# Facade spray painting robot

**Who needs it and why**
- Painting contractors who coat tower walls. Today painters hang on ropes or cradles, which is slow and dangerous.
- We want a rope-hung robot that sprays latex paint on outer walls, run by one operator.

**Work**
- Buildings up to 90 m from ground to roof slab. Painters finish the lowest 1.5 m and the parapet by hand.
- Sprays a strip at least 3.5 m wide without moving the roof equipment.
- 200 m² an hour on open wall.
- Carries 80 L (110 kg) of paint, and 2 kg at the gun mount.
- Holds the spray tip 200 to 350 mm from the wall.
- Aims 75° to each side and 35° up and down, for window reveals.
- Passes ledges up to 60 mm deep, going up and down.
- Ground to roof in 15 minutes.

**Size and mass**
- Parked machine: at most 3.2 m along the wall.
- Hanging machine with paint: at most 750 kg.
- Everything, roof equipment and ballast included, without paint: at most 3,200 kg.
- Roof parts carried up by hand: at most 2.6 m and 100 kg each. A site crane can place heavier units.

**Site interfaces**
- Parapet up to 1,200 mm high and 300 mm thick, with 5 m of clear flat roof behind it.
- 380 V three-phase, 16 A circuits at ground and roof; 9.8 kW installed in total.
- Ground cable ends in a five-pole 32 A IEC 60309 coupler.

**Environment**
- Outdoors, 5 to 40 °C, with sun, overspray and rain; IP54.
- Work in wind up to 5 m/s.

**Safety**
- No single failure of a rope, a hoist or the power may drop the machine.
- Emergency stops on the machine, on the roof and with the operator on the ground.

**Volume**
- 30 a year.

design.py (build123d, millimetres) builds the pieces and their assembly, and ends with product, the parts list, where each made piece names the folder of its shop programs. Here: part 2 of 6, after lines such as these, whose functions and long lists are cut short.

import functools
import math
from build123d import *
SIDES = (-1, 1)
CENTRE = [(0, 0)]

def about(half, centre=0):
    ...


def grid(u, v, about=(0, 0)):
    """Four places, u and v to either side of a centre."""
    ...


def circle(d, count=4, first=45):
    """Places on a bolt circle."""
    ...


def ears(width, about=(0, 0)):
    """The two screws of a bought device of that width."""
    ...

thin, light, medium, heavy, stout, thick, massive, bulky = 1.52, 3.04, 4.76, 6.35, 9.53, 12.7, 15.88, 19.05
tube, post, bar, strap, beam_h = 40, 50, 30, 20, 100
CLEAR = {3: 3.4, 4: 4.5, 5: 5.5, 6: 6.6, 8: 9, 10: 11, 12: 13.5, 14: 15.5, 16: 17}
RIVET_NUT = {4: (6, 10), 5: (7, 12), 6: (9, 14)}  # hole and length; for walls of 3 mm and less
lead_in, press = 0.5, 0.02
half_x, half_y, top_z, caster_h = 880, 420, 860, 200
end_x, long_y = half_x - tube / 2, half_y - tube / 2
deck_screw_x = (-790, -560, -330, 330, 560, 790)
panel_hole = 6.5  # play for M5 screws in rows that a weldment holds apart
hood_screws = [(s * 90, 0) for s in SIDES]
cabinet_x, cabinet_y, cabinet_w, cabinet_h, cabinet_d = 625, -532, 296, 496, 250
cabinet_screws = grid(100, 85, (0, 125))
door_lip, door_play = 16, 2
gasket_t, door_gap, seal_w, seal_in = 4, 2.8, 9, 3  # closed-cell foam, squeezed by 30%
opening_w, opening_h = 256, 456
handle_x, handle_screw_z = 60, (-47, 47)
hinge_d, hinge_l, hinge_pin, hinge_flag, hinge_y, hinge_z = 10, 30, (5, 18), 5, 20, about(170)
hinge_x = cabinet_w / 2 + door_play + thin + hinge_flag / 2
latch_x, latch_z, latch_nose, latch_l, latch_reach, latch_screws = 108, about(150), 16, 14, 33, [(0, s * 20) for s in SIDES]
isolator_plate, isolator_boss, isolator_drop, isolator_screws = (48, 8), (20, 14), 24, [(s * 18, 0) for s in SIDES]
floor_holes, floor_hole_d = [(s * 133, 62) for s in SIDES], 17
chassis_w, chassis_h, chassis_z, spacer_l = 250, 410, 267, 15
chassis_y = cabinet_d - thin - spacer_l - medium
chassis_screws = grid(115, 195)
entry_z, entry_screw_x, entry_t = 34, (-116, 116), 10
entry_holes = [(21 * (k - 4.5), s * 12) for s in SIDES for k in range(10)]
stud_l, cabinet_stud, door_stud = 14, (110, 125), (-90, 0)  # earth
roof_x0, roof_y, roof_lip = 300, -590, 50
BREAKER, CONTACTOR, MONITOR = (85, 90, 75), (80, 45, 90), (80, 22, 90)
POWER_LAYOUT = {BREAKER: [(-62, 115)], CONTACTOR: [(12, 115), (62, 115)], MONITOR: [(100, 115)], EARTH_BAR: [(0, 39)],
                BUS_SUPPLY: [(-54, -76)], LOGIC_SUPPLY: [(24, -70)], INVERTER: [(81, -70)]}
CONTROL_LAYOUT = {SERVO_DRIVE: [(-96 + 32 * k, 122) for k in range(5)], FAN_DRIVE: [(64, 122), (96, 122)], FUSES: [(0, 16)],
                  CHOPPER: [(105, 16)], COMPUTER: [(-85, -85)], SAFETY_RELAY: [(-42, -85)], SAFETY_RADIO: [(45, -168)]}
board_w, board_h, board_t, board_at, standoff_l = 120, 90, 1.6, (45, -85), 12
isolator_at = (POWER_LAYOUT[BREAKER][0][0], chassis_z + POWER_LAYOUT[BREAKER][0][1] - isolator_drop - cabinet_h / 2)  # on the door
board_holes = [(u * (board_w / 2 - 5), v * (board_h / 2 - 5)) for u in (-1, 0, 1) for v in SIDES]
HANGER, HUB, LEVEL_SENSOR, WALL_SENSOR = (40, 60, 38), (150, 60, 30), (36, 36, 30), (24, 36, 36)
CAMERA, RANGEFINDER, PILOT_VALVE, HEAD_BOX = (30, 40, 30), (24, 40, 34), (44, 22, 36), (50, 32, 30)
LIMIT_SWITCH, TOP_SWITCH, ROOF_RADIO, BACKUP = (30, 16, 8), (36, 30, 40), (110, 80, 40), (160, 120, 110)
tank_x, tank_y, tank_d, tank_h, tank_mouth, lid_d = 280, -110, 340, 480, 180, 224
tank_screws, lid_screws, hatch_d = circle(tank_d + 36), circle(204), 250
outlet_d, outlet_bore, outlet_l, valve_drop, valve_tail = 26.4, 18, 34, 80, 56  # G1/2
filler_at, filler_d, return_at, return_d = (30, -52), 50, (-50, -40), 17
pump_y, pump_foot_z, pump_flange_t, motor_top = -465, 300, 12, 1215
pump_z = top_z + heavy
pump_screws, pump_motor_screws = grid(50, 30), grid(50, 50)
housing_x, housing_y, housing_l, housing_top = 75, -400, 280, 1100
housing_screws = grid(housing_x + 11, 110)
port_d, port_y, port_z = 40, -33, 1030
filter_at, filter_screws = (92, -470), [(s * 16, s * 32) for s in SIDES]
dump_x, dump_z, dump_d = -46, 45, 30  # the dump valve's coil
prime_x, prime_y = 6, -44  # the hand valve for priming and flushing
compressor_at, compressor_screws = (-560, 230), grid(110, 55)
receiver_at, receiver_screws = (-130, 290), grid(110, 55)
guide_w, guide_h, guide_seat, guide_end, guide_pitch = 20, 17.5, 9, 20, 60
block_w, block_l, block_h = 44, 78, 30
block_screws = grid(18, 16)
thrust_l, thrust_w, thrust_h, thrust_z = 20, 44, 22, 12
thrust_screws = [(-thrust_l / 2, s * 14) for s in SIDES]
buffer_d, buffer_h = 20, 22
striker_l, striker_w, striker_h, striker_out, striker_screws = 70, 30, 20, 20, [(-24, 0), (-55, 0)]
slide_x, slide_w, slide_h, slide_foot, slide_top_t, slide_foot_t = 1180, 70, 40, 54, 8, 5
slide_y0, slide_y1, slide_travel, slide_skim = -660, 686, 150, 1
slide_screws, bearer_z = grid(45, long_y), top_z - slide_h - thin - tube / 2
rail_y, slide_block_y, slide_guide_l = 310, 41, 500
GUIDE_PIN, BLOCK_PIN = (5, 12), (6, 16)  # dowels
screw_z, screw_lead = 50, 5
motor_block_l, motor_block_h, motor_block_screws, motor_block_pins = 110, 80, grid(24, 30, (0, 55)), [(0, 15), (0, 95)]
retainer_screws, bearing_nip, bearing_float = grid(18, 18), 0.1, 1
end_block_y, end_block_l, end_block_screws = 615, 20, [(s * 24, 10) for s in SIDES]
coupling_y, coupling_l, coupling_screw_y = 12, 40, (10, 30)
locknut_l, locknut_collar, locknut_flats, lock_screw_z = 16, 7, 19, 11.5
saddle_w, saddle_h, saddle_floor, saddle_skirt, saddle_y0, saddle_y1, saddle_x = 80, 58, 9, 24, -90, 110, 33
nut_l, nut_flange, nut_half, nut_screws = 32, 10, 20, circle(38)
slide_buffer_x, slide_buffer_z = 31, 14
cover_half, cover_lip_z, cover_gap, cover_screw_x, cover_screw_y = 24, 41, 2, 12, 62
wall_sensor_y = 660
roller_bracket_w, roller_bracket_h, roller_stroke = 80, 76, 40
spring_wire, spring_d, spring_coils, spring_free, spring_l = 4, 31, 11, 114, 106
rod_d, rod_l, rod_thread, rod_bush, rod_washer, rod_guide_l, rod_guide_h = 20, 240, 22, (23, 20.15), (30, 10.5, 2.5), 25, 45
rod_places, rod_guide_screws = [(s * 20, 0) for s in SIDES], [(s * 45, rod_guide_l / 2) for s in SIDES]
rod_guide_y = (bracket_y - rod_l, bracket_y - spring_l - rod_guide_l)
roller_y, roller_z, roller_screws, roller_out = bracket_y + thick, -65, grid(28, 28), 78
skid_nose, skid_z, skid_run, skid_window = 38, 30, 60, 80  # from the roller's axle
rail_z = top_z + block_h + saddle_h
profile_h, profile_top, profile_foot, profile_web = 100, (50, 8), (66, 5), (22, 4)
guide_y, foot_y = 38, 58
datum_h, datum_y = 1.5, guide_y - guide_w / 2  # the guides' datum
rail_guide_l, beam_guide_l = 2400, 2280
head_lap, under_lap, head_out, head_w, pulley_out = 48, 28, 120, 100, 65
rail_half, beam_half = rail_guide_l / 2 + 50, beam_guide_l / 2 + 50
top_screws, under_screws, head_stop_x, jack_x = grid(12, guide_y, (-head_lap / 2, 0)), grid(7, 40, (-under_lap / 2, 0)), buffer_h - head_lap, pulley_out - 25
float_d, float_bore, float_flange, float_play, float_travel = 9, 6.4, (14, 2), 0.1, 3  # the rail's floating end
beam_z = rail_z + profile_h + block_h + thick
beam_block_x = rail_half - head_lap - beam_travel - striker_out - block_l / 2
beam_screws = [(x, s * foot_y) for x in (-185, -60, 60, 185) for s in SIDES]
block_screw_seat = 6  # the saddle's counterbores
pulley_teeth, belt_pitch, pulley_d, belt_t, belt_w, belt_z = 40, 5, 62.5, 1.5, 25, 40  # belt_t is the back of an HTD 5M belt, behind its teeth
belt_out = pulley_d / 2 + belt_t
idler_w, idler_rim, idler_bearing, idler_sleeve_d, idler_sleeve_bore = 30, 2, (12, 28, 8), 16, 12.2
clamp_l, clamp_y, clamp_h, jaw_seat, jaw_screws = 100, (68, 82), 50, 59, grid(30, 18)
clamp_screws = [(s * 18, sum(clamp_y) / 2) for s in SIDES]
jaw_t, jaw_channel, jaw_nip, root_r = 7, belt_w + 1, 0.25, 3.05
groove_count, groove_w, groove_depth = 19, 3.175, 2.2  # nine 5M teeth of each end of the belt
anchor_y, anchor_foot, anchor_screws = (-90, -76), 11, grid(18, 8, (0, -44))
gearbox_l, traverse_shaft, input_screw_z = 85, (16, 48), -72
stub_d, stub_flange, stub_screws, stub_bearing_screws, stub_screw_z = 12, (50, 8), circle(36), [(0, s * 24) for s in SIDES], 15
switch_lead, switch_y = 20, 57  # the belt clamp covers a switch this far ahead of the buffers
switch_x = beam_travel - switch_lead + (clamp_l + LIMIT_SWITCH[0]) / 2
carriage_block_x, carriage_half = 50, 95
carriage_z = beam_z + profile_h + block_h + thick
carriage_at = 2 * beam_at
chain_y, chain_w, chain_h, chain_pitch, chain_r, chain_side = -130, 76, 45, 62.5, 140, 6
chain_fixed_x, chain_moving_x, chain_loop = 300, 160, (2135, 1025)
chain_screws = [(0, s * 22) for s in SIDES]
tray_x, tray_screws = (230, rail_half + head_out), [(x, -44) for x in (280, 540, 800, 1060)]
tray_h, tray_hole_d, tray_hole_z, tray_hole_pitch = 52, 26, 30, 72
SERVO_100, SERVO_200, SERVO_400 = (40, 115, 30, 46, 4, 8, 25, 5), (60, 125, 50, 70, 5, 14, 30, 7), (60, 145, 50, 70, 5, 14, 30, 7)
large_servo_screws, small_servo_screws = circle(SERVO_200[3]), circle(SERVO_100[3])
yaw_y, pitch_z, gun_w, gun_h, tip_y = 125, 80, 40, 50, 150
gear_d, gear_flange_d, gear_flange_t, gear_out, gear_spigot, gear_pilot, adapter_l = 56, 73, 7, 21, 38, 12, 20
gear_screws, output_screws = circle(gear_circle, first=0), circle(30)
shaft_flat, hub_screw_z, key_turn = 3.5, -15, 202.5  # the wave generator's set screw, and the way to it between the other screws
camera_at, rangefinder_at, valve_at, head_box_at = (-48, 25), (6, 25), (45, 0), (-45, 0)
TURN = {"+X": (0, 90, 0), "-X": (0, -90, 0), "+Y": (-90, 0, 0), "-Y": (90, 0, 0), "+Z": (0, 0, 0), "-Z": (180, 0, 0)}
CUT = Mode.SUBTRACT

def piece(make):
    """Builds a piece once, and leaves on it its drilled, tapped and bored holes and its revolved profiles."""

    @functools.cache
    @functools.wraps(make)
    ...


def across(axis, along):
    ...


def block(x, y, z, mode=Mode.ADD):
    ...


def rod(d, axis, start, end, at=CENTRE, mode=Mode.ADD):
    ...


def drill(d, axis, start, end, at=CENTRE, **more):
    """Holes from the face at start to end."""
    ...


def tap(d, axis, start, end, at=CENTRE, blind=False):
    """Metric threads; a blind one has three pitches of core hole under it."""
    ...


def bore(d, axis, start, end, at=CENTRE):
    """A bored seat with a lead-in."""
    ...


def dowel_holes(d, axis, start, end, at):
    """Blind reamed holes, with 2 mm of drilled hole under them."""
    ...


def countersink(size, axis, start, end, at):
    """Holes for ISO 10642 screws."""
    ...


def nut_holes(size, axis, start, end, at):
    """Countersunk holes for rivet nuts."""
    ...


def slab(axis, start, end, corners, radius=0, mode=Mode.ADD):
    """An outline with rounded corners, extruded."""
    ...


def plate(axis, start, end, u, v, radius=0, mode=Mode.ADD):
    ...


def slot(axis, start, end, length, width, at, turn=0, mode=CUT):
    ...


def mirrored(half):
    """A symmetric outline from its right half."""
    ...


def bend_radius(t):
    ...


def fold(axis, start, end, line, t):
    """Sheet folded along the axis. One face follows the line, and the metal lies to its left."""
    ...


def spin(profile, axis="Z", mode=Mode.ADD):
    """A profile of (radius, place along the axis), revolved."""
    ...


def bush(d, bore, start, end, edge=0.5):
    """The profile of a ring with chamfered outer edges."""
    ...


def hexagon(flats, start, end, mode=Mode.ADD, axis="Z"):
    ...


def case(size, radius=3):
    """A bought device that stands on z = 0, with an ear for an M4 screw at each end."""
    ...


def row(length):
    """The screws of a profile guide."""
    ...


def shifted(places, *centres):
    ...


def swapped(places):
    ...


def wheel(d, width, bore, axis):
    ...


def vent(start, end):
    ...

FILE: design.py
@piece
def make_cabinet_bottom():
    with BuildPart() as p:
        plate("Z", 0, light, about(cabinet_w / 2), (light, cabinet_d), 1)
        rod(CLEAR[6], "Z", 0, light, cabinet_screws, CUT)
        rod(floor_hole_d, "Z", 0, light, floor_holes, CUT)
        vent(0, light)
    return p.part


@piece
def make_cabinet_top():
    with BuildPart() as p:
        plate("Z", -thin, 0, about(cabinet_w / 2), (light, cabinet_d), 1)
        vent(-thin, 0)
    return p.part


@piece
def make_cabinet_front():
    with BuildPart() as p:
        plate("Y", 0, light, about(cabinet_w / 2), about(cabinet_h / 2), 1)
        plate("Y", 0, light, about(opening_w / 2), about(opening_h / 2), 2, CUT)
    return p.part


@piece
def make_door_gasket():
    with BuildPart() as p:
        for grow, mode in ((seal_in + seal_w, Mode.ADD), (seal_in, CUT)):
            plate("Y", -gasket_t, 0, about(opening_w / 2 + grow), about(opening_h / 2 + grow), 2 + grow, mode)
    return p.part


LATCH_PLACES = [(latch_x, z) for z in latch_z]


def door():
    """A tray whose lips reach over the cabinet; its inner face lies on y = 0."""
    w, h, r = cabinet_w / 2 + door_play, cabinet_h / 2 + door_play, bend_radius(thin)
    fold("Z", *about(h - r), [(w, door_lip), (w, 0), (-w, 0), (-w, door_lip)], thin)
    fold("X", *about(w - r), [(door_lip, -h), (0, -h), (0, h), (door_lip, h)], thin)
    rod(CLEAR[5], "Y", -thin, 0, [(handle_x, z) for z in handle_screw_z], CUT)
    rod(latch_nose + 0.5, "Y", -thin, 0, LATCH_PLACES, CUT)
    rod(CLEAR[4], "Y", -thin, 0, shifted(latch_screws, *LATCH_PLACES), CUT)


@piece
def make_door():
    with BuildPart() as p:
        door()
    return p.part


@piece
def make_power_door():
    """Carries the isolator's handle."""
    with BuildPart() as p:
        door()
        rod(isolator_boss[0] + 2, "Y", -thin, 0, [isolator_at], CUT)
        rod(CLEAR[4], "Y", -thin, 0, shifted(isolator_screws, isolator_at), CUT)
    return p.part


@piece
def make_hinge_pin():
    """The lower half of a lift-off hinge; its foot, toward +X, is welded on the cabinet's side."""
    with BuildPart() as p:
        rod(hinge_d, "Z", -hinge_l, 0)
        block((0, hinge_x - cabinet_w / 2), about(hinge_d / 2 - 1), (-hinge_l, 0))
        spin(bush(hinge_pin[0], 0, -1, hinge_pin[1]))
    return p.part


@piece
def make_hinge_flag():
    """The upper half; its flag is welded on the door's lip."""
    with BuildPart() as p:
        rod(hinge_d, "Z", 0, hinge_l)
        block(about(hinge_flag / 2), (-hinge_y, 0), (0, hinge_l))
        rod(hinge_pin[0] + 0.15, "Z", 0, hinge_pin[1] + 1, mode=CUT)
    return p.part


@piece
def make_latch_case():
    """On the door's inner face, with its nose through the door; a notch in its barrel lets the cam make a quarter turn."""
    with BuildPart() as p:
        plate("Y", 0, 5, about(10), about(28), 4)
        rod(20, "Y", 0, latch_l)
        rod(latch_nose, "Y", -5, 0)
        rod(12.2, "Y", -5, latch_l, mode=CUT)
        block((-2, 12), (latch_l - 4, latch_l), (-2, 12), CUT)
        tap(4, "Y", 0, 5, latch_screws)
    return p.part


@piece
def make_latch_cam():
    """A key turns it behind the rim of the cabinet's front, and its ramps draw the door on to the gasket."""
    rim = door_gap + light
    with BuildPart() as p:
        rod(12, "Y", -5, latch_l)
        block((0, 10), (latch_l - 3.5, latch_l), about(2))
        slab("Z", *about(8), [(-9, latch_l), (15, latch_l), (15, rim), (latch_reach, rim), (latch_reach, rim + 3), (18, rim + 3), (18, latch_l + 3), (-9, latch_l + 3)])
        for s in SIDES:
            slab("X", 15, latch_reach, [(rim, s * 2), (rim + 2, s * 8), (rim, s * 8)], mode=CUT)
        slab("Z", *about(8), [(latch_reach - 6, rim), (latch_reach, rim), (latch_reach, rim + 2)], mode=CUT)
        block(about(1), (-5, 0), about(4), CUT)
    return p.part


@piece
def make_isolator_plate():
    """On the door's outer face; its coupling takes the shaft, and lets the door open only when the supply is off."""
    (w, t), (d, length) = isolator_plate, isolator_boss
    with BuildPart() as p:
        plate("Y", -t, 0, about(w / 2), about(w / 2), 4)
        rod(d, "Y", 0, length)
        spin([(0, length - 10), (5, length - 10), (8, length), (0, length)], "Y", CUT)
        tap(4, "Y", 0, -t, isolator_screws)
    return p.part


@piece
def make_isolator_handle():
    """Takes a padlock when it is off."""
    t = isolator_plate[1]
    with BuildPart() as p:
        rod(28, "Y", -t - 6, -t)
        plate("Y", -t - 24, -t - 2, about(6), about(17), 4)
        rod(8, "X", *about(6), [(-t - 16, 0)], CUT)
    return p.part


@piece
def make_isolator_shaft():
    """From the breaker's face to the door."""
    length = chassis_y - BREAKER[2] + door_gap + thin - isolator_boss[1] + 7
    with BuildPart() as p:
        rod(12, "Z", 0, 14)
        plate("Z", 0, length, about(3), about(3), 1)
    return p.part


@piece
def make_door_handle():
    with BuildPart() as p:
        slab("X", *about(10), [(0, -58), (-22, -58), (-30, -46), (-30, 46), (-22, 58), (0, 58)])
        plate("X", *about(10), (-20, 10), about(36), 8, CUT)
        tap(5, "Y", 0, -12, [(0, z) for z in handle_screw_z])
    return p.part


@piece
def make_chassis_spacer():
    with BuildPart() as p:
        spin(bush(14, 0, 0, spacer_l))
        tap(5, "Z", spacer_l, 0)
    return p.part


def chassis(layout):
    plate("Z", -medium, 0, about(chassis_w / 2), about(chassis_h / 2), 4)
    rod(CLEAR[5], "Z", -medium, 0, chassis_screws, CUT)
    tap(4, "Z", 0, -medium, [hole for size, places in layout.items() for hole in shifted(swapped(ears(size[0])), *places)])


@piece
def make_power_chassis():
    with BuildPart() as p:
        chassis(POWER_LAYOUT)
    return p.part


@piece
def make_control_chassis():
    with BuildPart() as p:
        chassis(CONTROL_LAYOUT)
        drill(4.2, "Z", 0, -medium, shifted(board_holes, board_at))
    return p.part


@piece
def make_cabinet_device(size):
    """A case with a terminal strip at each end of its face and vent slots between them."""
    h, w, d = size
    with BuildPart() as p:
        case(size, 1)
        for s in SIDES:
            block(about(7, s * (h / 2 - 10)), about(w / 2 - 3), (d - 8, d), CUT)
        for k in SIDES:
            block(about(2, k * h / 8), about(w / 2 - 5), (d - 2, d), CUT)
    return p.part


@piece
def make_earth_stud():
    """Weld stud with its ring lug and nut."""
    with BuildPart() as p:
        rod(7.5, "Z", 0, 1)
        rod(6, "Z", 0, stud_l)
        rod(12, "Z", 4, 5)
        hexagon(10, 5, 10)
    return p.part


@piece
def make_interface_board():
    with BuildPart() as p:
        plate("Z", 0, board_t, about(board_w / 2), about(board_h / 2))
        rod(3.2, "Z", 0, board_t, board_holes, CUT)
    return p.part


@piece
def make_cable_entry():
    with BuildPart() as p:
        plate("Y", 0, entry_t, about(126), about(27), 6)
        rod(14, "Y", 0, entry_t, entry_holes, CUT)
        tap(5, "Y", 0, entry_t, [(x, 0) for x in entry_screw_x])
    return p.part


@piece
def make_rain_roof():
    middle = (deck_screw_x[3] + deck_screw_x[5]) / 2
    with BuildPart() as p:
        fold("X", *about(middle - roof_x0), [(roof_y, -roof_lip), (roof_y, 0), (tube - half_y, 0)], light)
        rod(panel_hole, "Z", 0, light, [(x - middle, -long_y) for x in deck_screw_x[3:]], CUT)
    return p.part


# ---------------------------------------------------------------- paint and air


@piece
def make_tank_shell():
    with BuildPart() as p:
        rod(tank_d, "Z", 0, tank_h)
        rod(tank_d - 2 * thin, "Z", 0, tank_h, mode=CUT)
    return p.part


@piece
def make_tank_bottom():
    with BuildPart() as p:
        with BuildSketch():
            Circle(tank_d / 2 + 4)
            with Locations(*tank_screws):
                Circle(18)
        extrude(amount=light)
        rod(CLEAR[6], "Z", 0, light, tank_screws, CUT)
        rod(outlet_bore, "Z", 0, light, mode=CUT)
    return p.part


@piece
def make_tank_top():
    with BuildPart() as p:
        rod(tank_d + 8, "Z", 0, light)
        rod(tank_mouth, "Z", 0, light, mode=CUT)
        nut_holes(6, "Z", light, 0, lid_screws)
    return p.part


PIPE_THREAD = {"d": 20.96, "pitch": 1.814, "from": [0, 0, -outlet_l], "to": [0, 0, 13 - outlet_l]}  # G1/2


@piece
def make_tank_outlet():
    r = PIPE_THREAD["d"] / 2
    with BuildPart() as p:
        spin([(outlet_bore / 2, 0), (outlet_d / 2, 0), (outlet_d / 2, -outlet_l), (r, -outlet_l), (r, 16 - outlet_l), (outlet_bore / 2, 16 - outlet_l)])
    p.part.threads = [{"male": False, **PIPE_THREAD}]
    return p.part


@piece
def make_tank_valve():
    """Angle valve with a wing handle; the suction hose is clipped on its tail."""
    with BuildPart() as p:
        rod(PIPE_THREAD["d"], "Z", -outlet_l, 13 - outlet_l)
        hexagon(27, -outlet_l - 12, -outlet_l)
        rod(28, "Z", -valve_drop - 14, -outlet_l - 12)
        rod(14, "X", 0, valve_tail, [(0, -valve_drop)])
        rod(22, "X", *about(5, valve_tail - 14), [(0, -valve_drop)])
        rod(10, "X", -24, 0, [(0, -valve_drop + 16)])
        plate("X", -32, -24, about(6), about(22, -valve_drop + 16), 3)
    p.part.threads = [{"male": True, **PIPE_THREAD}]
    return p.part


@piece
def make_filler_plug():
    r = filler_d / 2
    with BuildPart() as p:
        spin([(0, 10), (r + 2, 10), (r + 4, 8), (r + 4, 0), (r + 0.4, 0), (r + 0.4, -8), (r - 2, -12), (r - 4, -12), (r - 4, 6), (0, 6)])
    return p.part


@piece
def make_lid_gasket():
    with BuildPart() as p:
        rod(lid_d, "Z", 0, gasket_t)
        rod(tank_mouth, "Z", 0, gasket_t, mode=CUT)
        rod(RIVET_NUT[6][0] + 3.5, "Z", 0, gasket_t, lid_screws, CUT)
    return p.part


@piece
def make_tank_lid():
    with BuildPart() as p:
        rod(lid_d, "Z", 0, light)
        rod(CLEAR[6], "Z", 0, light, lid_screws, CUT)
        rod(24, "Z", 0, light, mode=CUT)  # the level sensor's window
        rod(filler_d, "Z", 0, light, [filler_at], CUT)
        rod(return_d, "Z", 0, light, [return_at], CUT)  # vents the tank, and takes the priming hose
        nut_holes(4, "Z", light, 0, ears(LEVEL_SENSOR[0]))
    return p.part


pump_cylinder_top, pump_case_top = 620 - pump_z, 1010 - pump_z


@piece
def make_pump_body():
    """Drive case, tie rods, cylinder and foot valve with its strainer, about the flange's underside."""
    foot = pump_foot_z - pump_z
    with BuildPart() as p:
        for z in (0, pump_case_top - pump_flange_t):
            plate("Z", z, z + pump_flange_t, about(60), about(60), 8)
        rod(104, "Z", 0, pump_case_top)
        plate("Z", 20, pump_case_top, about(38), (0, 170), 25)
        rod(12, "Z", pump_cylinder_top, 0, circle(64, 3, 90))
        spin([(0, foot), (16, foot), (16, foot + 30), (30, foot + 40), (30, foot + 80), (38, foot + 80), (38, foot + 110), (33, foot + 110),
              (33, pump_cylinder_top - 40), (41, pump_cylinder_top - 40), (41, pump_cylinder_top), (0, pump_cylinder_top)])
        rod(22, "X", 0, 42, [(0, pump_cylinder_top - 80)])
        rod(22.2, "Z", pump_cylinder_top - 120, 100, mode=CUT)
        tap(8, "Z", 0, pump_flange_t, pump_screws)
        tap(6, "Z", pump_case_top, pump_case_top - pump_flange_t, pump_motor_screws)
    return p.part


@piece
def make_pump_rod():
    with BuildPart() as p:
        rod(22, "Z", pump_cylinder_top - 100, 80)
        rod(40, "Z", *about(22, pump_cylinder_top / 2))
    return p.part


@piece
def make_pump_motor():
    top = motor_top - pump_z
    with BuildPart() as p:
        spin([(0, pump_case_top), (58, pump_case_top), (58, top - 60), (62, top - 60), (62, top - 8), (54, top), (0, top)])
        plate("Z", pump_case_top, pump_case_top + 10, about(60), about(60), 8)
        drill(CLEAR[6], "Z", pump_case_top + 10, pump_case_top, pump_motor_screws)
    return p.part


@piece
def make_housing_wall():
    """Two of these make the raised housing round the pump's drive."""
    x, y = housing_x, housing_l / 2
    with BuildPart() as p:
        fold("Z", 0, housing_top - pump_z - light - thin, [(thin - x, -y), (x, -y), (x, y)], thin)
        rod(port_d, "X", x - thin, x, [(port_y, port_z - pump_z - light)], CUT)
    return p.part


@piece
def make_housing_lid():
    with BuildPart() as p:
        plate("Z", -thin, 0, about(housing_x), about(housing_l / 2), 1)
        rod(128, "Z", -thin, 0, [(0, pump_y - housing_y)], CUT)
    return p.part


@piece
def make_housing_foot():
    with BuildPart() as p:
        plate("Z", 0, light, about(housing_x + 20), about(housing_l / 2 + 6), 6)
        plate("Z", 0, light, about(housing_x - 6), about(housing_l / 2 - 6), 4, CUT)
        rod(CLEAR[5], "Z", 0, light, housing_screws, CUT)
    return p.part


@piece
def make_pump_hood():
    with BuildPart() as p:
        fold("X", *about(110), [(-85, -22), (-45, 0), (bar / 2, 0)], light)
        rod(CLEAR[4], "Z", 0, light, hood_screws, CUT)
    return p.part


@piece
def make_filter_manifold():
    """Filter bowl on a block with pressure sensor, relief valve, dump valve and prime valve."""
    with BuildPart() as p:
        plate("Z", 0, 6, about(24), about(42), 5)
        block(about(24), about(24), (6, 70))
        spin([(0, 70), (22, 70), (22, 200), (14, 215), (0, 215)])
        rod(22, "X", 0, 46, [(0, 45)])
        rod(dump_d, "X", dump_x, 0, [(0, dump_z)])
        rod(20, "Y", prime_y, 0, [(prime_x, dump_z)])
        plate("Y", prime_y - 8, prime_y, about(4, prime_x), about(4, dump_z))
        drill(CLEAR[6], "Z", 6, 0, filter_screws)
    return p.part


@piece
def make_prime_lever():
    """Turned down, it opens the pump's outlet to the return hose, beside the dump valve; up is for spraying."""
    with BuildPart() as p:
        rod(24, "Y", prime_y - 12, prime_y, [(prime_x, dump_z)])
        plate("Y", prime_y - 12, prime_y - 4, about(5, prime_x), (dump_z, dump_z + 55), 3)
        plate("Y", prime_y - 8, prime_y, about(4, prime_x), about(4, dump_z), mode=CUT)
    return p.part


@piece
def make_compressor():
    with BuildPart() as p:
        plate("Z", 0, 4, about(125), about(70), 8)
        block(about(80), about(35), (4, 40))
        rod(110, "X", *about(95), [(0, 85)])
        for s in SIDES:
            plate("Z", 85, 190, about(36, s * 58), about(40), 10)
        drill(CLEAR[6], "Z", 4, 0, compressor_screws)
    return p.part


@piece
def make_air_receiver():
    with BuildPart() as p:
        with Locations((0, 0, 230)):
            Cylinder(62, 420)
        fillet(p.edges().filter_by(GeomType.CIRCLE), 40)
        plate("Z", 0, 4, about(125), about(70), 8)
        rod(90, "Z", 4, 35)
        rod(36, "Z", 430, 490)
        drill(CLEAR[6], "Z", 4, 0, receiver_screws)
    return p.part


# ---------------------------------------------------------------- guides, servos and bearings, bought


def guide_section(play=0.0):
    w, waist = guide_w / 2 + play, guide_w / 2 - 2.5 + play
    return mirrored([(w, 0), (w, 5 + play), (waist, 7.5 + play), (waist, 10.5 - play), (w, 13 - play), (w, guide_h + play)])


@piece
def make_guide(length):
    holes = [(x, 0) for x in row(length)]
    with BuildPart() as p:
        slab("X", *about(length / 2), guide_section())
        drill(6, "Z", guide_h, 0, holes)
        rod(9.5, "Z", guide_seat, guide_h, holes, CUT)
    return p.part


@piece
def make_guide_block():
    """About the guide's underside, with its end caps and wipers."""
    with BuildPart() as p:
        block(about(25), about(block_w / 2), (4.6, block_h))
        block(about(block_l / 2), about(block_w / 2 - 1), (4.6, block_h - 1))
        slab("X", *about(block_l), guide_section(0.05), mode=CUT)
        tap(5, "Z", block_h, block_h - 7, block_screws)
    return p.part


@piece
def make_buffer():
    with BuildPart() as p:
        spin(bush(buffer_d, 0, 0, buffer_h, 2))
        rod(6, "Z", -6, 0)
    p.part.studs = [(6, 0, -6)]
    return p.part


@piece
def make_thrust_block():
    """Its thread looks along +X from x = 0."""
    with BuildPart() as p:
        block((-thrust_l, 0), about(thrust_w / 2), (0, thrust_h))
        tap(6, "X", 0, -thrust_l, [(0, thrust_z)])
        countersink(6, "Z", thrust_h, 0, thrust_screws)
    return p.part


@piece
def make_striker():
    """Hangs between the guide blocks; its face looks along +X from x = 0."""
    with BuildPart() as p:
        block((-striker_l, 0), about(striker_w / 2), (-striker_h, 0))
        countersink(6, "Z", -striker_h, 0, striker_screws)
    return p.part


@piece
def make_servo(sizes):
    """Housing with stator, brake and encoder, about the flange's face; the plug looks along +Y."""
    w, length, pilot, bolts, screw, shaft, _, flange = sizes
    waist = bolts / 2 * math.sqrt(0.5) - screw
    with BuildPart() as p:
        plate("Z", -flange, 0, about(w / 2), about(w / 2), 3)
        block(about(w / 2), about(waist), (-length, -flange))
        block(about(waist), about(w / 2), (-length, -flange))
        rod(pilot - 0.04, "Z", 0, 2.5)
        block(about(10), (0, w / 2 + 12), (15 - length, 40 - length))
        rod(shaft + 0.2, "Z", 10 - length, 2.5, mode=CUT)
        rod(w / 2 + 1, "Z", -length / 2 - 0.1, -14.9, mode=CUT)
        drill(CLEAR[screw], "Z", 0, -flange, circle(bolts))
    return p.part


@piece
def make_rotor(sizes):
    w, length, _, _, _, shaft, shaft_l, _ = sizes
    with BuildPart() as p:
        rod(shaft, "Z", 11 - length, shaft_l)
        rod(w / 2, "Z", -length / 2, -15)
        if sizes == SERVO_100:
            block((shaft_flat, shaft), about(shaft), (6, shaft_l), CUT)
    return p.part


BEARING_LAND = {(10, 26, 8): 15.1, (12, 28, 8): 17.1}


@piece
def make_inner_ring(sizes):
    with BuildPart() as p:
        rod(BEARING_LAND[sizes], "Z", 0, sizes[2])
        rod(sizes[0], "Z", 0, sizes[2], mode=CUT)
    return p.part


@piece
def make_outer_ring(sizes):
    """With balls and seals."""
    (_, d, w), inside = sizes, BEARING_LAND[sizes] / 2 + 0.05
    with BuildPart() as p:
        spin([(inside, 0.3), (d / 2 - 2.5, 0.3), (d / 2 - 2.5, 0), (d / 2, 0), (d / 2, w), (d / 2 - 2.5, w), (d / 2 - 2.5, w - 0.3), (inside, w - 0.3)])
    return p.part


# ---------------------------------------------------------------- approach slides

slide_box = slide_w / 2
SLIDE_OUTLINE = mirrored([(slide_foot, -slide_h), (slide_foot, slide_foot_t - slide_h), (slide_box, slide_foot_t - slide_h), (slide_box, slide_skim)])
SLIDE_HOLLOW = mirrored([(slide_box - 4, slide_foot_t - slide_h), (slide_box - 4, -slide_top_t)])
BLOCK_SCREWS = shifted(motor_block_screws, (0, slide_y0)) + shifted(end_block_screws, (0, end_block_y))
fixed_bearing, free_bearing = (12, 28, 8), (10, 26, 8)
shoulder_y = slide_y0 + motor_block_l + bearing_nip
BLOCK_PINS = shifted(motor_block_pins, (0, slide_y0))
GUIDE_PINS = [((guide_w + GUIDE_PIN[0]) / 2, rail_y + s * 3 * guide_pitch) for s in SIDES]
slide_stop_y = [rail_y + y + s * (slide_travel + buffer_h) for s, y in zip(SIDES, (saddle_y0, saddle_y1))]
SLIDE_STOP_SCREWS = [(v, y - s * u) for s, y in zip(SIDES, slide_stop_y) for u, v in thrust_screws]
COVER_SCREWS = [(s * cover_screw_x, y) for y in (slide_y0 + cover_screw_y, end_block_y + end_block_l / 2) for s in SIDES]
ROD_GUIDE_SCREWS = shifted(rod_guide_screws, *[(0, y) for y in rod_guide_y])


@piece
def make_slide_beam():
    """Its top is milled flat; dowels put the guide and the motor block in line."""
    with BuildPart() as p:
        slab("Y", slide_y0, slide_y1, SLIDE_OUTLINE, 1)
        slab("Y", slide_y0, slide_y1, SLIDE_HOLLOW, 1, CUT)
        block(about(slide_foot), (slide_y0, slide_y1), (0, slide_skim), CUT)
        tap(5, "Z", 0, -slide_top_t, [(0, rail_y + y) for y in row(slide_guide_l)])
        tap(6, "Z", 0, -slide_top_t, SLIDE_STOP_SCREWS)
        tap(4, "Z", 0, -slide_top_t, ears(WALL_SENSOR[0], (0, wall_sensor_y)))
        drill(GUIDE_PIN[0], "Z", 0, -slide_top_t, GUIDE_PINS, ream=True)
        drill(BLOCK_PIN[0], "Z", 0, -slide_top_t, BLOCK_PINS, ream=True)
        drill(CLEAR[6], "Z", -slide_h, slide_foot_t - slide_h, slide_screws + ROD_GUIDE_SCREWS)
        # The bearing blocks are screwed on from inside, through holes in the foot
        drill(CLEAR[6], "Z", 0, -slide_top_t, BLOCK_SCREWS)
        drill(12, "Z", -slide_h, slide_foot_t - slide_h, BLOCK_SCREWS)
    return p.part


@piece
def make_slide_stop():
    """Its two buffers look along +X from x = 0, to either side of the guide."""
    with BuildPart() as p:
        block((-thrust_l, 0), about(saddle_w / 2), (0, thrust_h))
        tap(6, "X", 0, -thrust_l, [(s * slide_buffer_x, slide_buffer_z) for s in SIDES])
        countersink(6, "Z", thrust_h, 0, thrust_screws)
    return p.part


@piece
def make_motor_block():
    axis, lock_screw_y = [(0, screw_z)], motor_block_l - 2 * fixed_bearing[2] - lock_screw_z
    with BuildPart() as p:
        plate("Y", 0, motor_block_l, about(slide_box), (0, motor_block_h))
        drill(36, "Y", 0, motor_block_l - 22, axis, flat=True)  # room for the coupling, and for the locknut's socket wrench
        bore(SERVO_200[2], "Y", 0, 4, axis)
        drill(23, "Y", motor_block_l, motor_block_l - 22, axis)
        bore(fixed_bearing[1] - press, "Y", motor_block_l, motor_block_l - 2 * fixed_bearing[2] + bearing_nip, axis)  # the retainer nips the outer rings
        tap(5, "Y", 0, 12, shifted(large_servo_screws, *axis), blind=True)
        tap(4, "Y", motor_block_l, motor_block_l - 10, shifted(retainer_screws, *axis), blind=True)
        tap(6, "Z", 0, 14, motor_block_screws, blind=True)
        dowel_holes(BLOCK_PIN[0], "Z", 0, 9, motor_block_pins)
        tap(4, "Z", motor_block_h, motor_block_h - 8, shifted(COVER_SCREWS[:2], (0, -slide_y0)), blind=True)
        drill(10, "Z", motor_block_h, screw_z + 12, [(0, coupling_y + y) for y in coupling_screw_y] + [(0, lock_screw_y)])  # for the set screws' keys
    return p.part


@piece
def make_bearing_retainer():
    with BuildPart() as p:
        plate("Y", 0, light, about(25), about(25), 5)
        rod(23, "Y", 0, light, mode=CUT)
        rod(CLEAR[4], "Y", 0, light, retainer_screws, CUT)
    return p.part


@piece
def make_end_block():
    """It takes its place from the screw, and is tightened with the saddle run up to it."""
    with BuildPart() as p:
        plate("Y", 0, end_block_l, about(slide_box), (0, motor_block_h))
        drill(21, "Y", 0, end_block_l, [(0, screw_z)])
        bore(free_bearing[1] - press, "Y", 0, free_bearing[2], [(0, screw_z)])
        tap(6, "Z", 0, 14, end_block_screws, blind=True)
        tap(4, "Z", motor_block_h, motor_block_h - 8, shifted(COVER_SCREWS[2:], (0, -end_block_y)), blind=True)
    return p.part


@piece
def make_screw_cover():
    """Keeps paint, grit and rain off the ball screw; the saddle slides round it."""
    top = motor_block_h + thin
    with BuildPart() as p:
        fold("Y", slide_y0, end_block_y + end_block_l, [(cover_half, cover_lip_z), (cover_half, top), (-cover_half, top), (-cover_half, cover_lip_z)], thin)
        flat = cover_half - thin - bend_radius(thin)
        for ends in ((slide_y0, shoulder_y + light + cover_gap), (end_block_y - cover_gap, end_block_y + end_block_l)):
            for s in SIDES:
                block((s * flat, s * slide_box), ends, (0, top), CUT)
        rod(CLEAR[4], "Z", motor_block_h, top, COVER_SCREWS, CUT)
    return p.part


@piece
def make_ball_screw():
    """16 x 5, with BK12 and BF12 ends; the far journal slides in its bearing as the beam warms, and a key in it holds the screw while the locknut is tightened."""
    journal, tip = shoulder_y - 2 * fixed_bearing[2], end_block_y + 11
    with BuildPart() as p:
        rod(16, "Y", shoulder_y, end_block_y - bearing_float)
        rod(fixed_bearing[0], "Y", journal - locknut_l, shoulder_y)
        rod(10, "Y", slide_y0 + coupling_y + coupling_l / 2, journal)
        rod(free_bearing[0], "Y", end_block_y - bearing_float, tip)
        hexagon(5, tip - 6, tip, CUT, "Y")
    p.part.threads = [{"male": True, "d": 12, "pitch": 1, "from": [0, journal - locknut_l, 0], "to": [0, journal, 0]}]
    return p.part


@piece
def make_ball_nut():
    with BuildPart() as p:
        rod(48, "Y", 0, nut_flange)
        block(about(nut_half), about(20), about(30), Mode.INTERSECT)
        rod(27.96, "Y", -nut_l, 0)
        rod(16.1, "Y", -nut_l, nut_flange, mode=CUT)
        drill(CLEAR[5], "Y", nut_flange, 0, nut_screws)
    return p.part


@piece
def make_locknut():
    """Its hexagon stands in the coupling's room; a set screw locks it."""
    with BuildPart() as p:
        rod(17, "Z", 0, locknut_collar)
        hexagon(locknut_flats, locknut_collar, locknut_l)
        rod(12, "Z", 0, locknut_l, mode=CUT)
        tap(3, "Y", locknut_flats / 2, 5.5, [(0, lock_screw_z)])
    p.part.threads = [{"male": False, "d": 12, "pitch": 1, "from": [0, 0, 0], "to": [0, 0, locknut_l]}]
    return p.part


@piece
def make_coupling():
    with BuildPart() as p:
        rod(30, "Y", 0, coupling_l)
        for y in (-3, 0, 3):
            spin(bush(34, 24, *about(0.8, coupling_l / 2 + y)), "Y", CUT)
        rod(SERVO_200[5], "Y", 0, coupling_l / 2, mode=CUT)
        rod(10, "Y", 0, coupling_l, mode=CUT)
        tap(4, "Z", 15, 4, [(0, y) for y in coupling_screw_y])
    return p.part


SLIDE_BLOCK_SCREWS = shifted(swapped(block_screws), (0, -slide_block_y), (0, slide_block_y))
saddle_pocket, saddle_pocket_r, saddle_slot_y, saddle_boss_h = cover_half + cover_gap, 7, 66, motor_block_h - block_h - 4
saddle_seat = block_w / 2 + 0.1

@piece
def make_slide_saddle():
    """Stands on two blocks, holds the ball nut and carries one end of the rail; the buffers meet its skirts."""
    axis, beyond = [(0, screw_z - block_h)], (saddle_y0 - 20, saddle_y1 + 20)
    with BuildPart() as p:
        plate("Z", -saddle_skirt, saddle_h, about(saddle_w / 2), (saddle_y0, saddle_y1))
        block(about(saddle_seat), beyond, (-saddle_skirt, 0), CUT)
        # The screw's cover passes over the nut's boss, and through a slot to each side of it
        block(about(saddle_pocket), beyond, (saddle_boss_h, saddle_h), CUT)
        plate("Z", saddle_floor, saddle_h, about(saddle_pocket), (beyond[0], saddle_y1 - nut_l), saddle_pocket_r, CUT)
        slot("Z", saddle_floor, saddle_h, 2 * (saddle_y1 - saddle_slot_y), 2 * saddle_pocket_r, [(s * (nut_half + saddle_pocket_r), saddle_y1) for s in SIDES], 90)
        bore(28, "Y", saddle_y1, saddle_y1 - nut_l - 1, axis)
        tap(5, "Y", saddle_y1, saddle_y1 - 12, shifted(nut_screws, *axis), blind=True)
        drill(CLEAR[5], "Z", 0, saddle_floor, SLIDE_BLOCK_SCREWS)
        tap(6, "Z", saddle_h, saddle_h - 16, grid(saddle_x, foot_y), blind=True)
    return p.part


@piece
def make_roller_bracket():
    """Joins the two rods and carries the roller's fork; at the end of its stroke it meets the slide beam."""
    with BuildPart() as p:
        plate("Y", -thick, 0, about(roller_bracket_w / 2), about(roller_bracket_h / 2))
        countersink(10, "Y", 0, -thick, rod_places)
        tap(6, "Y", 0, -thick, roller_screws)
    return p.part


@piece
def make_roller_rod():
    with BuildPart() as p:
        spin(bush(rod_d, 0, 0, rod_l))
        tap(10, "Z", 0, rod_thread, blind=True)
        tap(10, "Z", rod_l, rod_l - rod_thread, blind=True)
    return p.part


@piece
def make_rod_guide():
    """Hangs under the slide beam's foot; about the rods' height."""
    top = -slide_h - roller_z
    with BuildPart() as p:
        block(about(slide_foot), (0, rod_guide_l), (top - rod_guide_h, top))
        drill(rod_bush[0], "Y", rod_guide_l, 0, rod_places, ream=True, countersink=rod_bush[0] + 2 * lead_in)
        with Locations(*[(x, rod_guide_l, z) for x, z in rod_places]):
            Cone(rod_bush[0] / 2 + lead_in, rod_bush[0] / 2, lead_in, rotation=TURN["-Y"], align=(Align.CENTER, Align.CENTER, Align.MIN), mode=CUT)
        tap(6, "Z", top, top - 18, rod_guide_screws, blind=True)
    return p.part


@piece
def make_rod_bush():
    with BuildPart() as p:
        spin(bush(rod_bush[0] + 2 * press, rod_bush[1], 0, rod_guide_l))
    return p.part


@piece
def make_roller_spring():
    with BuildPart() as p:
        rod(spring_d, "Z", 0, spring_l)
        rod(spring_d - 2 * spring_wire, "Z", 0, spring_l, mode=CUT)
    return p.part


@piece
def make_rod_washer():
    """Stops the rod on the rear guide."""
    with BuildPart() as p:
        rod(rod_washer[0], "Z", 0, rod_washer[2])
        rod(rod_washer[1], "Z", 0, rod_washer[2], mode=CUT)
    return p.part


@piece
def make_roller_skid():
    """Slopes at 45 degrees into the roller's rim from above and below, and so leads it out over a ledge or a window head of up to 70,
    on the way down and on the way up; about the roller's axle."""
    half = [(skid_nose, skid_z), (skid_nose - skid_run, skid_z + skid_run), (-roller_out, roller_bracket_h / 2), (-roller_out - thick, roller_bracket_h / 2)]
    with BuildPart() as p:
        slab("X", *about(medium / 2), [*half, *[(u, -v) for u, v in reversed(half)]], 4)
        rod(skid_window, "X", *about(medium), [(skid_nose - skid_run, 0)], CUT)
    return p.part


@piece
def make_roller_fork():
    with BuildPart() as p:
        slab("X", *about(21), [(0, -34), (roller_out + 14, -14), (roller_out + 14, 14), (0, 34)], 3)
        block(about(18), (3, 120), about(50), CUT)
        plate("Y", 0, 3, about(38), about(38), 6)
        rod(10, "X", *about(25), [(roller_out, 0)])
        drill(CLEAR[6], "Y", 3, 0, roller_screws)
    return p.part


@piece
def make_wall_roller():
    with BuildPart() as p:
        wheel(100, 30, 10.2, "X")
    return p.part


# ---------------------------------------------------------------- telescopic rail

PROFILE_OUTLINE = mirrored([(profile_foot[0], 0), profile_foot, (profile_web[0], profile_foot[1]), (profile_web[0], profile_h - profile_top[1]),
                            (profile_top[0], profile_h - profile_top[1]), (profile_top[0], profile_h + datum_h)])
PROFILE_HOLLOW = mirrored([(profile_web[0] - profile_web[1], profile_foot[1]), (profile_web[0] - profile_web[1], profile_h - profile_top[1])])
RAIL_SCREWS, FLOAT_SCREWS = [grid(saddle_x, foot_y, (s * slide_x, 0)) for s in SIDES]
float_slot = (float_d + float_play + 2 * float_travel, float_d + float_play)

HEAD_STOP_SCREWS, JACK_SCREWS = shifted([(-u, v) for u, v in thrust_screws], (head_stop_x, 0)), shifted(thrust_screws, (jack_x, 0))


def stage_profile(half, guide_l):
    """The top is milled to one plane for both guides and the head plates; the guides lie against the strip that is left between them."""
    def at_heads(places):
        return [(s * (half + x), y) for s in SIDES for x, y in places]

    slab("X", *about(half), PROFILE_OUTLINE, 1)
    slab("X", *about(half), PROFILE_HOLLOW, 1, CUT)
    for s in SIDES:
        block(about(half), (s * datum_y, s * head_w), (profile_h, profile_h + datum_h), CUT)
        block((s * guide_l / 2, s * half), about(head_w), (profile_h, profile_h + datum_h), CUT)
    tap(5, "Z", profile_h, profile_h - profile_top[1], [(x, s * guide_y) for x in row(guide_l) for s in SIDES] + at_heads(top_screws))
    tap(6, "Z", profile_h, profile_h - profile_top[1], at_heads(HEAD_STOP_SCREWS))
    tap(5, "Z", 0, profile_foot[1], at_heads(under_screws))


@piece
def make_rail_profile():
    """Screwed fast to the left saddle; on the right one it floats along X, for the frame's errors and the sun's heat."""
    with BuildPart() as p:
        stage_profile(rail_half, rail_guide_l)
        drill(CLEAR[6], "Z", 0, profile_foot[1], RAIL_SCREWS)
        slot("Z", 0, profile_foot[1], *float_slot, FLOAT_SCREWS)
        tap(5, "Z", 0, profile_foot[1], anchor_screws + tray_screws)
        tap(4, "Z", 0, profile_foot[1], shifted(ears(LIMIT_SWITCH[0]), (-switch_x, switch_y), (switch_x, switch_y)))
    return p.part


float_l = float_flange[1] + profile_foot[1] + float_play


@piece
def make_float_bush():
    """Its screw clamps it on the saddle, and its flange stays just clear of the rail's foot; about the flange's face."""
    r, t = float_flange[0] / 2, float_flange[1]
    with BuildPart() as p:
        spin([(float_bore / 2, 0), (r - 0.5, 0), (r, 0.5), (r, t), (float_d / 2, t), (float_d / 2, float_l - 0.3), (float_d / 2 - 0.3, float_l), (float_bore / 2, float_l)])
    return p.part


@piece
def make_beam_profile():
    with BuildPart() as p:
        stage_profile(beam_half, beam_guide_l)
        drill(CLEAR[6], "Z", 0, profile_foot[1], beam_screws)
    return p.part


def head_outline(lap, screws):
    w = head_w / 2
    slab("Z", 0, heavy, [(-lap, -w), (head_out - 16, -w), (head_out, 16 - w), (head_out, w - 16), (head_out - 16, w), (-lap, w)], 2)
    drill(CLEAR[5], "Z", heavy, 0, screws)


def idler_seat():
    """A jack screw pushes the axle along the slot to tension the belt."""
    slot("Z", 0, heavy, 16, CLEAR[6], [(pulley_out, 0)])
    tap(6, "Z", heavy, 0, JACK_SCREWS)


@piece
def make_top_plate():
    with BuildPart() as p:
        head_outline(head_lap, top_screws)
        idler_seat()
        drill(CLEAR[6], "Z", heavy, 0, HEAD_STOP_SCREWS)
    return p.part


@piece
def make_bearing_plate():
    """The top plate over the drive pulley; it carries the pulley's upper bearing."""
    with BuildPart() as p:
        head_outline(head_lap, top_screws)
        tap(6, "Z", heavy, 0, shifted(stub_bearing_screws, (pulley_out, 0)))
        drill(CLEAR[6], "Z", heavy, 0, HEAD_STOP_SCREWS)
    return p.part


@piece
def make_bottom_plate():
    with BuildPart() as p:
        head_outline(under_lap, under_screws)
        idler_seat()
    return p.part


@piece
def make_drive_plate():
    with BuildPart() as p:
        head_outline(under_lap, under_screws)
        bore(SERVO_400[2], "Z", 0, heavy, [(pulley_out, 0)])
        drill(CLEAR[5], "Z", heavy, 0, shifted(large_servo_screws, (pulley_out, 0)))
    return p.part


idler_low, idler_high = about(idler_w / 2, belt_z)


@piece
def make_idler_axle():
    """A little short, so that its top screw clamps the inner rings between collar, spacer and sleeve."""
    journal, r, top = (idler_bearing[0] - 0.02) / 2, idler_sleeve_d / 2, profile_h - 0.3
    with BuildPart() as p:
        spin([(0, 0), (r - 0.5, 0), (r, 0.5), (r, idler_low), (journal, idler_low), (journal, top - 0.5), (journal - 0.5, top), (0, top)])
        tap(6, "Z", 0, 14, blind=True)
        tap(6, "Z", top, top - 14, blind=True)
    return p.part


@piece
def make_idler_sleeve():
    with BuildPart() as p:
        spin(bush(idler_sleeve_d, idler_sleeve_bore, 0, profile_h - idler_high))
    return p.part


@piece
def make_idler_spacer():
    with BuildPart() as p:
        spin(bush(idler_sleeve_d, idler_sleeve_bore, 0, idler_w - 2 * idler_bearing[2]))
    return p.part


@piece
def make_idler():
    """Its rims keep the belt on; it runs on two 6001 bearings."""
    w, seat, depth = idler_w / 2, (idler_bearing[1] - press) / 2, idler_bearing[2]
    half = [(seat - 2.5, w - depth), (seat, w - depth), (seat, w - 0.5), (seat + 0.5, w), (35, w), (35, w - idler_rim), (pulley_d / 2, w - idler_rim)]
    with BuildPart() as p:
        spin([*half, *[(r, -z) for r, z in reversed(half)]])
    return p.part


@piece
def make_drive_pulley():
    w, hub = idler_w / 2, 14 - belt_z
    with BuildPart() as p:
        rod(pulley_d, "Z", *about(w - 2))
        rod(3.2, "Z", *about(w - 2), circle(pulley_d - 1, pulley_teeth), CUT)
        for s in SIDES:
            rod(70, "Z", s * (w - 2), s * w)
        rod(36, "Z", hub, -w)
        rod(traverse_shaft[0], "Z", hub, w, mode=CUT)
        block((0, traverse_shaft[0] / 2 + 2.3), about(2.5), (hub, w), CUT)
        tap(5, "X", 18, 10, [(0, hub + 5.5)])
        tap(5, "Z", w, w - 14, stub_screws)
    return p.part


@piece
def make_pulley_stub():
    """Piloted in the pulley's bore, it takes half of the belt's pull to the upper bearing; about the pulley's top face."""
    (flange, t), pilot, journal = stub_flange, traverse_shaft[0] / 2 - 0.01, stub_d / 2 - 0.01
    top = profile_h - idler_high - 2
    neck = top - 20
    with BuildPart() as p:
        spin([(0, -8), (pilot - 0.5, -8), (pilot, -7.5), (pilot, 0), (flange / 2 - 0.5, 0), (flange / 2, 0.5), (flange / 2, t - 0.5), (flange / 2 - 0.5, t), (12, t), (10, t + 2),
              (10, neck - 4), (journal, neck), (journal, top - 0.5), (journal - 0.5, top), (0, top)])
        drill(CLEAR[5], "Z", t, 0, stub_screws)
    return p.part


@piece
def make_stub_bearing():
    """Self-aligning oval flange unit KFL001, about its back face."""
    with BuildPart() as p:
        slot("Z", 0, 5.5, 63, 16, CENTRE, 90, Mode.ADD)
        rod(36, "Z", 0, 11.5)
        rod(19.2, "Z", 0, 11.5, mode=CUT)
        drill(7, "Z", 5.5, 0, stub_bearing_screws)
    return p.part


@piece
def make_stub_ring():
    with BuildPart() as p:
        spin(bush(19, stub_d, 1.5, stub_screw_z + 3))
        tap(4, "X", 9.5, 5.5, [(0, stub_screw_z)])
    return p.part


@piece
def make_belt(half):
    """Open-ended, with its ends butted in the jaw; drawn as a plain loop of its back, without the teeth"""
    with BuildPart() as p:
        with BuildSketch(across("Z", -belt_w / 2)):
            SlotCenterToCenter(2 * (half + pulley_out), 2 * belt_out)
            SlotCenterToCenter(2 * (half + pulley_out), pulley_d, mode=CUT)
        extrude(amount=belt_w)
    return p.part


@piece
def make_gearbox():
    """Planetary, frame 60, about its output face."""
    with BuildPart() as p:
        plate("Z", -14, 0, about(30), about(30), 4)
        rod(60, "Z", -gearbox_l, 0)
        plate("Z", -gearbox_l, 22 - gearbox_l, about(30), about(30), 4)
        rod(SERVO_400[2] - 0.04, "Z", 0, 3)
        spin([(0, -gearbox_l), (25, -gearbox_l), (25, 3 - gearbox_l), (13, 3 - gearbox_l), (13, -45), (22, -45), (22, -19.9), (8.1, -19.9), (8.1, 3), (0, 3)], mode=CUT)
        tap(5, "Z", 0, -10, large_servo_screws)
        tap(5, "Z", -gearbox_l, 12 - gearbox_l, large_servo_screws)
        rod(7, "X", 0, 30, [(0, input_screw_z)], CUT)
    return p.part


@piece
def make_gearbox_output():
    """Planet carrier and keyed shaft."""
    d, length = traverse_shaft
    with BuildPart() as p:
        rod(43, "Z", -44.9, -20)
        rod(12.4, "Z", -44.9, -30, mode=CUT)
        rod(d, "Z", -20, length)
        block((0, d / 2 + 2), about(2.5), (20, length - 3))
    return p.part


@piece
def make_gearbox_input():
    """Hub and sun wheel."""
    with BuildPart() as p:
        rod(25, "Z", 5 - gearbox_l, -45.1)
        rod(12, "Z", -46, -31)
        rod(SERVO_400[5], "Z", -gearbox_l, SERVO_400[6] + 1 - gearbox_l, mode=CUT)
        tap(5, "X", 12.5, 6, [(0, input_screw_z)])
    return p.part


def stage_blocks(x):
    return shifted(block_screws, *grid(x, guide_y))


def striker_x(x):
    """The strikers' faces, for guide blocks at x."""
    return x + block_l / 2 + striker_out


def stage_strikers(x):
    return [(s * (striker_x(x) + u), v) for s in SIDES for u, v in striker_screws]


@piece
def make_beam_saddle():
    """The blocks' screws float in their holes, and are tightened with the blocks on their guides."""
    with BuildPart() as p:
        plate("Z", -thick, 0, about(beam_block_x + 55), (-profile_foot[0], clamp_y[1] + 2), 6)
        drill(9.5, "Z", 0, -block_screw_seat, stage_blocks(beam_block_x), flat=True)
        drill(CLEAR[5], "Z", -thick, -block_screw_seat, stage_blocks(beam_block_x))
        tap(6, "Z", 0, -thick, beam_screws + stage_strikers(beam_block_x))
        drill(CLEAR[6], "Z", 0, -thick, clamp_screws)
    return p.part


@piece
def make_belt_clamp():
    """Hangs under the saddle or the carriage, and reaches round the profile's flange to the belt."""
    top, (low, high) = profile_h + block_h - belt_z, about(clamp_h / 2)
    with BuildPart() as p:
        slab("X", *about(clamp_l / 2), [(belt_out, low), (clamp_y[1], low), (clamp_y[1], top), (clamp_y[0], top), (clamp_y[0], high), (belt_out, high)])
        fillet(p.edges().filter_by(Axis.X).sort_by_distance((0, clamp_y[0], high))[0], root_r)
        drill(9.5, "Y", clamp_y[1], jaw_seat, jaw_screws, flat=True)
        drill(CLEAR[5], "Y", jaw_seat, belt_out, jaw_screws)
        tap(6, "Z", top, top - 14, clamp_screws, blind=True)
    return p.part


@piece
def make_belt_anchor():
    """Holds the upper belt's near run to the fixed rail, which doubles the carriage's travel."""
    (low, high), (outer, inner) = about(clamp_h / 2, beam_z - rail_z + belt_z), anchor_y
    jaw = shifted(jaw_screws, (0, (low + high) / 2))
    with BuildPart() as p:
        slab("X", *about(clamp_l / 2), [(outer, -anchor_foot), (-28, -anchor_foot), (-28, 0), (inner, 0),
                                         (inner, low), (-belt_out, low), (-belt_out, high), (outer, high)])
        fillet([p.edges().filter_by(Axis.X).sort_by_distance((0, inner, z))[0] for z in (0, low)], root_r)
        drill(9.5, "Y", outer, -jaw_seat, jaw, flat=True)
        drill(CLEAR[5], "Y", -belt_out, -jaw_seat, jaw)
        drill(CLEAR[5], "Z", -anchor_foot, 0, anchor_screws)
    return p.part


@piece
def make_belt_jaw():
    """Its grooves take the belt's teeth, and its lands set how far the belt is squeezed."""
    with BuildPart() as p:
        block(about(clamp_l / 2), (-jaw_t, belt_t), about(clamp_h / 2))
        block(about(clamp_l), (jaw_nip, belt_t), about(jaw_channel / 2), CUT)
        slot("Y", jaw_nip - groove_depth, belt_t, belt_w + groove_w, groove_w, [((k - groove_count // 2) * belt_pitch, 0) for k in range(groove_count)], 90)
        tap(5, "Y", belt_t, -jaw_t, jaw_screws)
    return p.part


@piece
def make_chain_tray():
    lip = chain_y - chain_w / 2 - 8
    with BuildPart() as p:
        fold("X", *tray_x, [(-30, 0), (lip, 0), (lip, tray_h)], light)
        rod(tray_hole_d, "Y", lip - light, lip, [(x, tray_hole_z) for x in range(tray_x[0] + tray_hole_pitch // 2, int(tray_x[1]) - tray_hole_d, tray_hole_pitch)], CUT)
        plate("Z", -light, 0, (slide_x - 50, tray_x[1] + 20), (saddle_y0 - 6, 0), 6, CUT)
        rod(CLEAR[5], "Z", -light, 0, tray_screws, CUT)
        nut_holes(5, "Z", 0, -light, shifted(chain_screws, (chain_fixed_x, chain_y)))
    return p.part


chain_low, chain_high = rail_z + chain_h / 2, carriage_z + chain_h / 2
chain_end_x = carriage_at + chain_moving_x


def chain_line():
    """The chain's middle in x and z. Beyond the tray it sags by its links' play, about a degree each; then it bends only one way, round the loop to the carriage."""
    loop, tray_end, bracket = Vector(chain_loop), Vector(tray_x[1] + 20, chain_low), Vector(chain_end_x + 60, chain_high)

    def meeting(start, side):
        """Where a level arc from start, its centre below, touches the loop from outside (1) or inside (-1)."""
        r = ((loop - start).length ** 2 - chain_r ** 2) / (2 * (side * chain_r - (loop - start).Y))
        return loop + (start - Vector(0, r) - loop).normalized() * side * chain_r

    low, high = meeting(tray_end, 1), meeting(bracket, -1)
    with BuildLine() as line:
        Line((chain_fixed_x + 40, chain_low), tray_end)
        TangentArc(tray_end, low, tangent=(1, 0))
        ThreePointArc(low, loop + Vector(chain_r, 0), high)
        TangentArc(bracket, high, tangent=(1, 0))
        Line(bracket, (chain_end_x + 40, chain_high))
    return line.wire()


@piece
def make_drag_chain():
    line = chain_line()
    count = round(line.length / chain_pitch)
    pins = [line.position_at(k / count) for k in range(count + 1)]
    links = [Location((a + b) / 2, (0, 0, math.degrees(math.atan2(b.Y - a.Y, b.X - a.X)))) for a, b in zip(pins, pins[1:])]
    ends = [(chain_fixed_x, rail_z), (chain_end_x, carriage_z)]
    with BuildPart() as p:
        with BuildSketch(across("Y", chain_w / 2), across("Y", chain_side - chain_w / 2)):
            with Locations(*links):
                Rectangle(chain_pitch - 12, chain_h - 0.6)
                Rectangle(chain_pitch + 8, chain_h - 16)
            with Locations(*[(x + 15, z + chain_h / 2) for x, z in ends]):
                Rectangle(60, chain_h)
            with Locations(*pins[1:-1]):
                Rectangle(12, 12, mode=CUT)
        extrude(amount=chain_side)
        with BuildSketch(across("Y", chain_w / 2 - chain_side)):
            with Locations(*links), Locations(*[(0, s * (chain_h / 2 - 3)) for s in SIDES]):
                Rectangle(26, 4)
            with Locations(*[(x + 10, z + 2) for x, z in ends]):
                Rectangle(50, 4)
        extrude(amount=chain_w - 2 * chain_side)
        for x, z in ends:
            drill(CLEAR[5], "Z", z + 4, z, shifted(chain_screws, (x, 0)))
    return p.part


# ---------------------------------------------------------------- carriage, wrist and gun


@piece
def make_carriage():
    w, ear, nose = carriage_half, chain_moving_x + 50, gear_flange_d / 2 + 8
    near, far = chain_y - chain_w / 2 - 2, clamp_y[1] + 4
    with BuildPart() as p:
        slab("Z", -thick, 0, [(-w, -64), (30, -64), (ear - 100, near), (ear, near), (ear, near + chain_w), (w, 0), (w, far),
                              (nose, far), (nose, yaw_y + nose), (-nose, yaw_y + nose), (-nose, far), (-w, far)], 10)
        bore(gear_d, "Z", -thick, 0, [(0, yaw_y)])
        drill(CLEAR[5], "Z", 0, -thick, stage_blocks(carriage_block_x))
        drill(CLEAR[6], "Z", 0, -thick, clamp_screws)
        tap(6, "Z", 0, -thick, stage_strikers(carriage_block_x))
        tap(4, "Z", 0, -thick, shifted(gear_screws, (0, yaw_y)) + ears(PILOT_VALVE[0], valve_at) + ears(HEAD_BOX[0], head_box_at))
        tap(5, "Z", 0, -thick, shifted(chain_screws, (chain_moving_x, chain_y)))
    return p.part
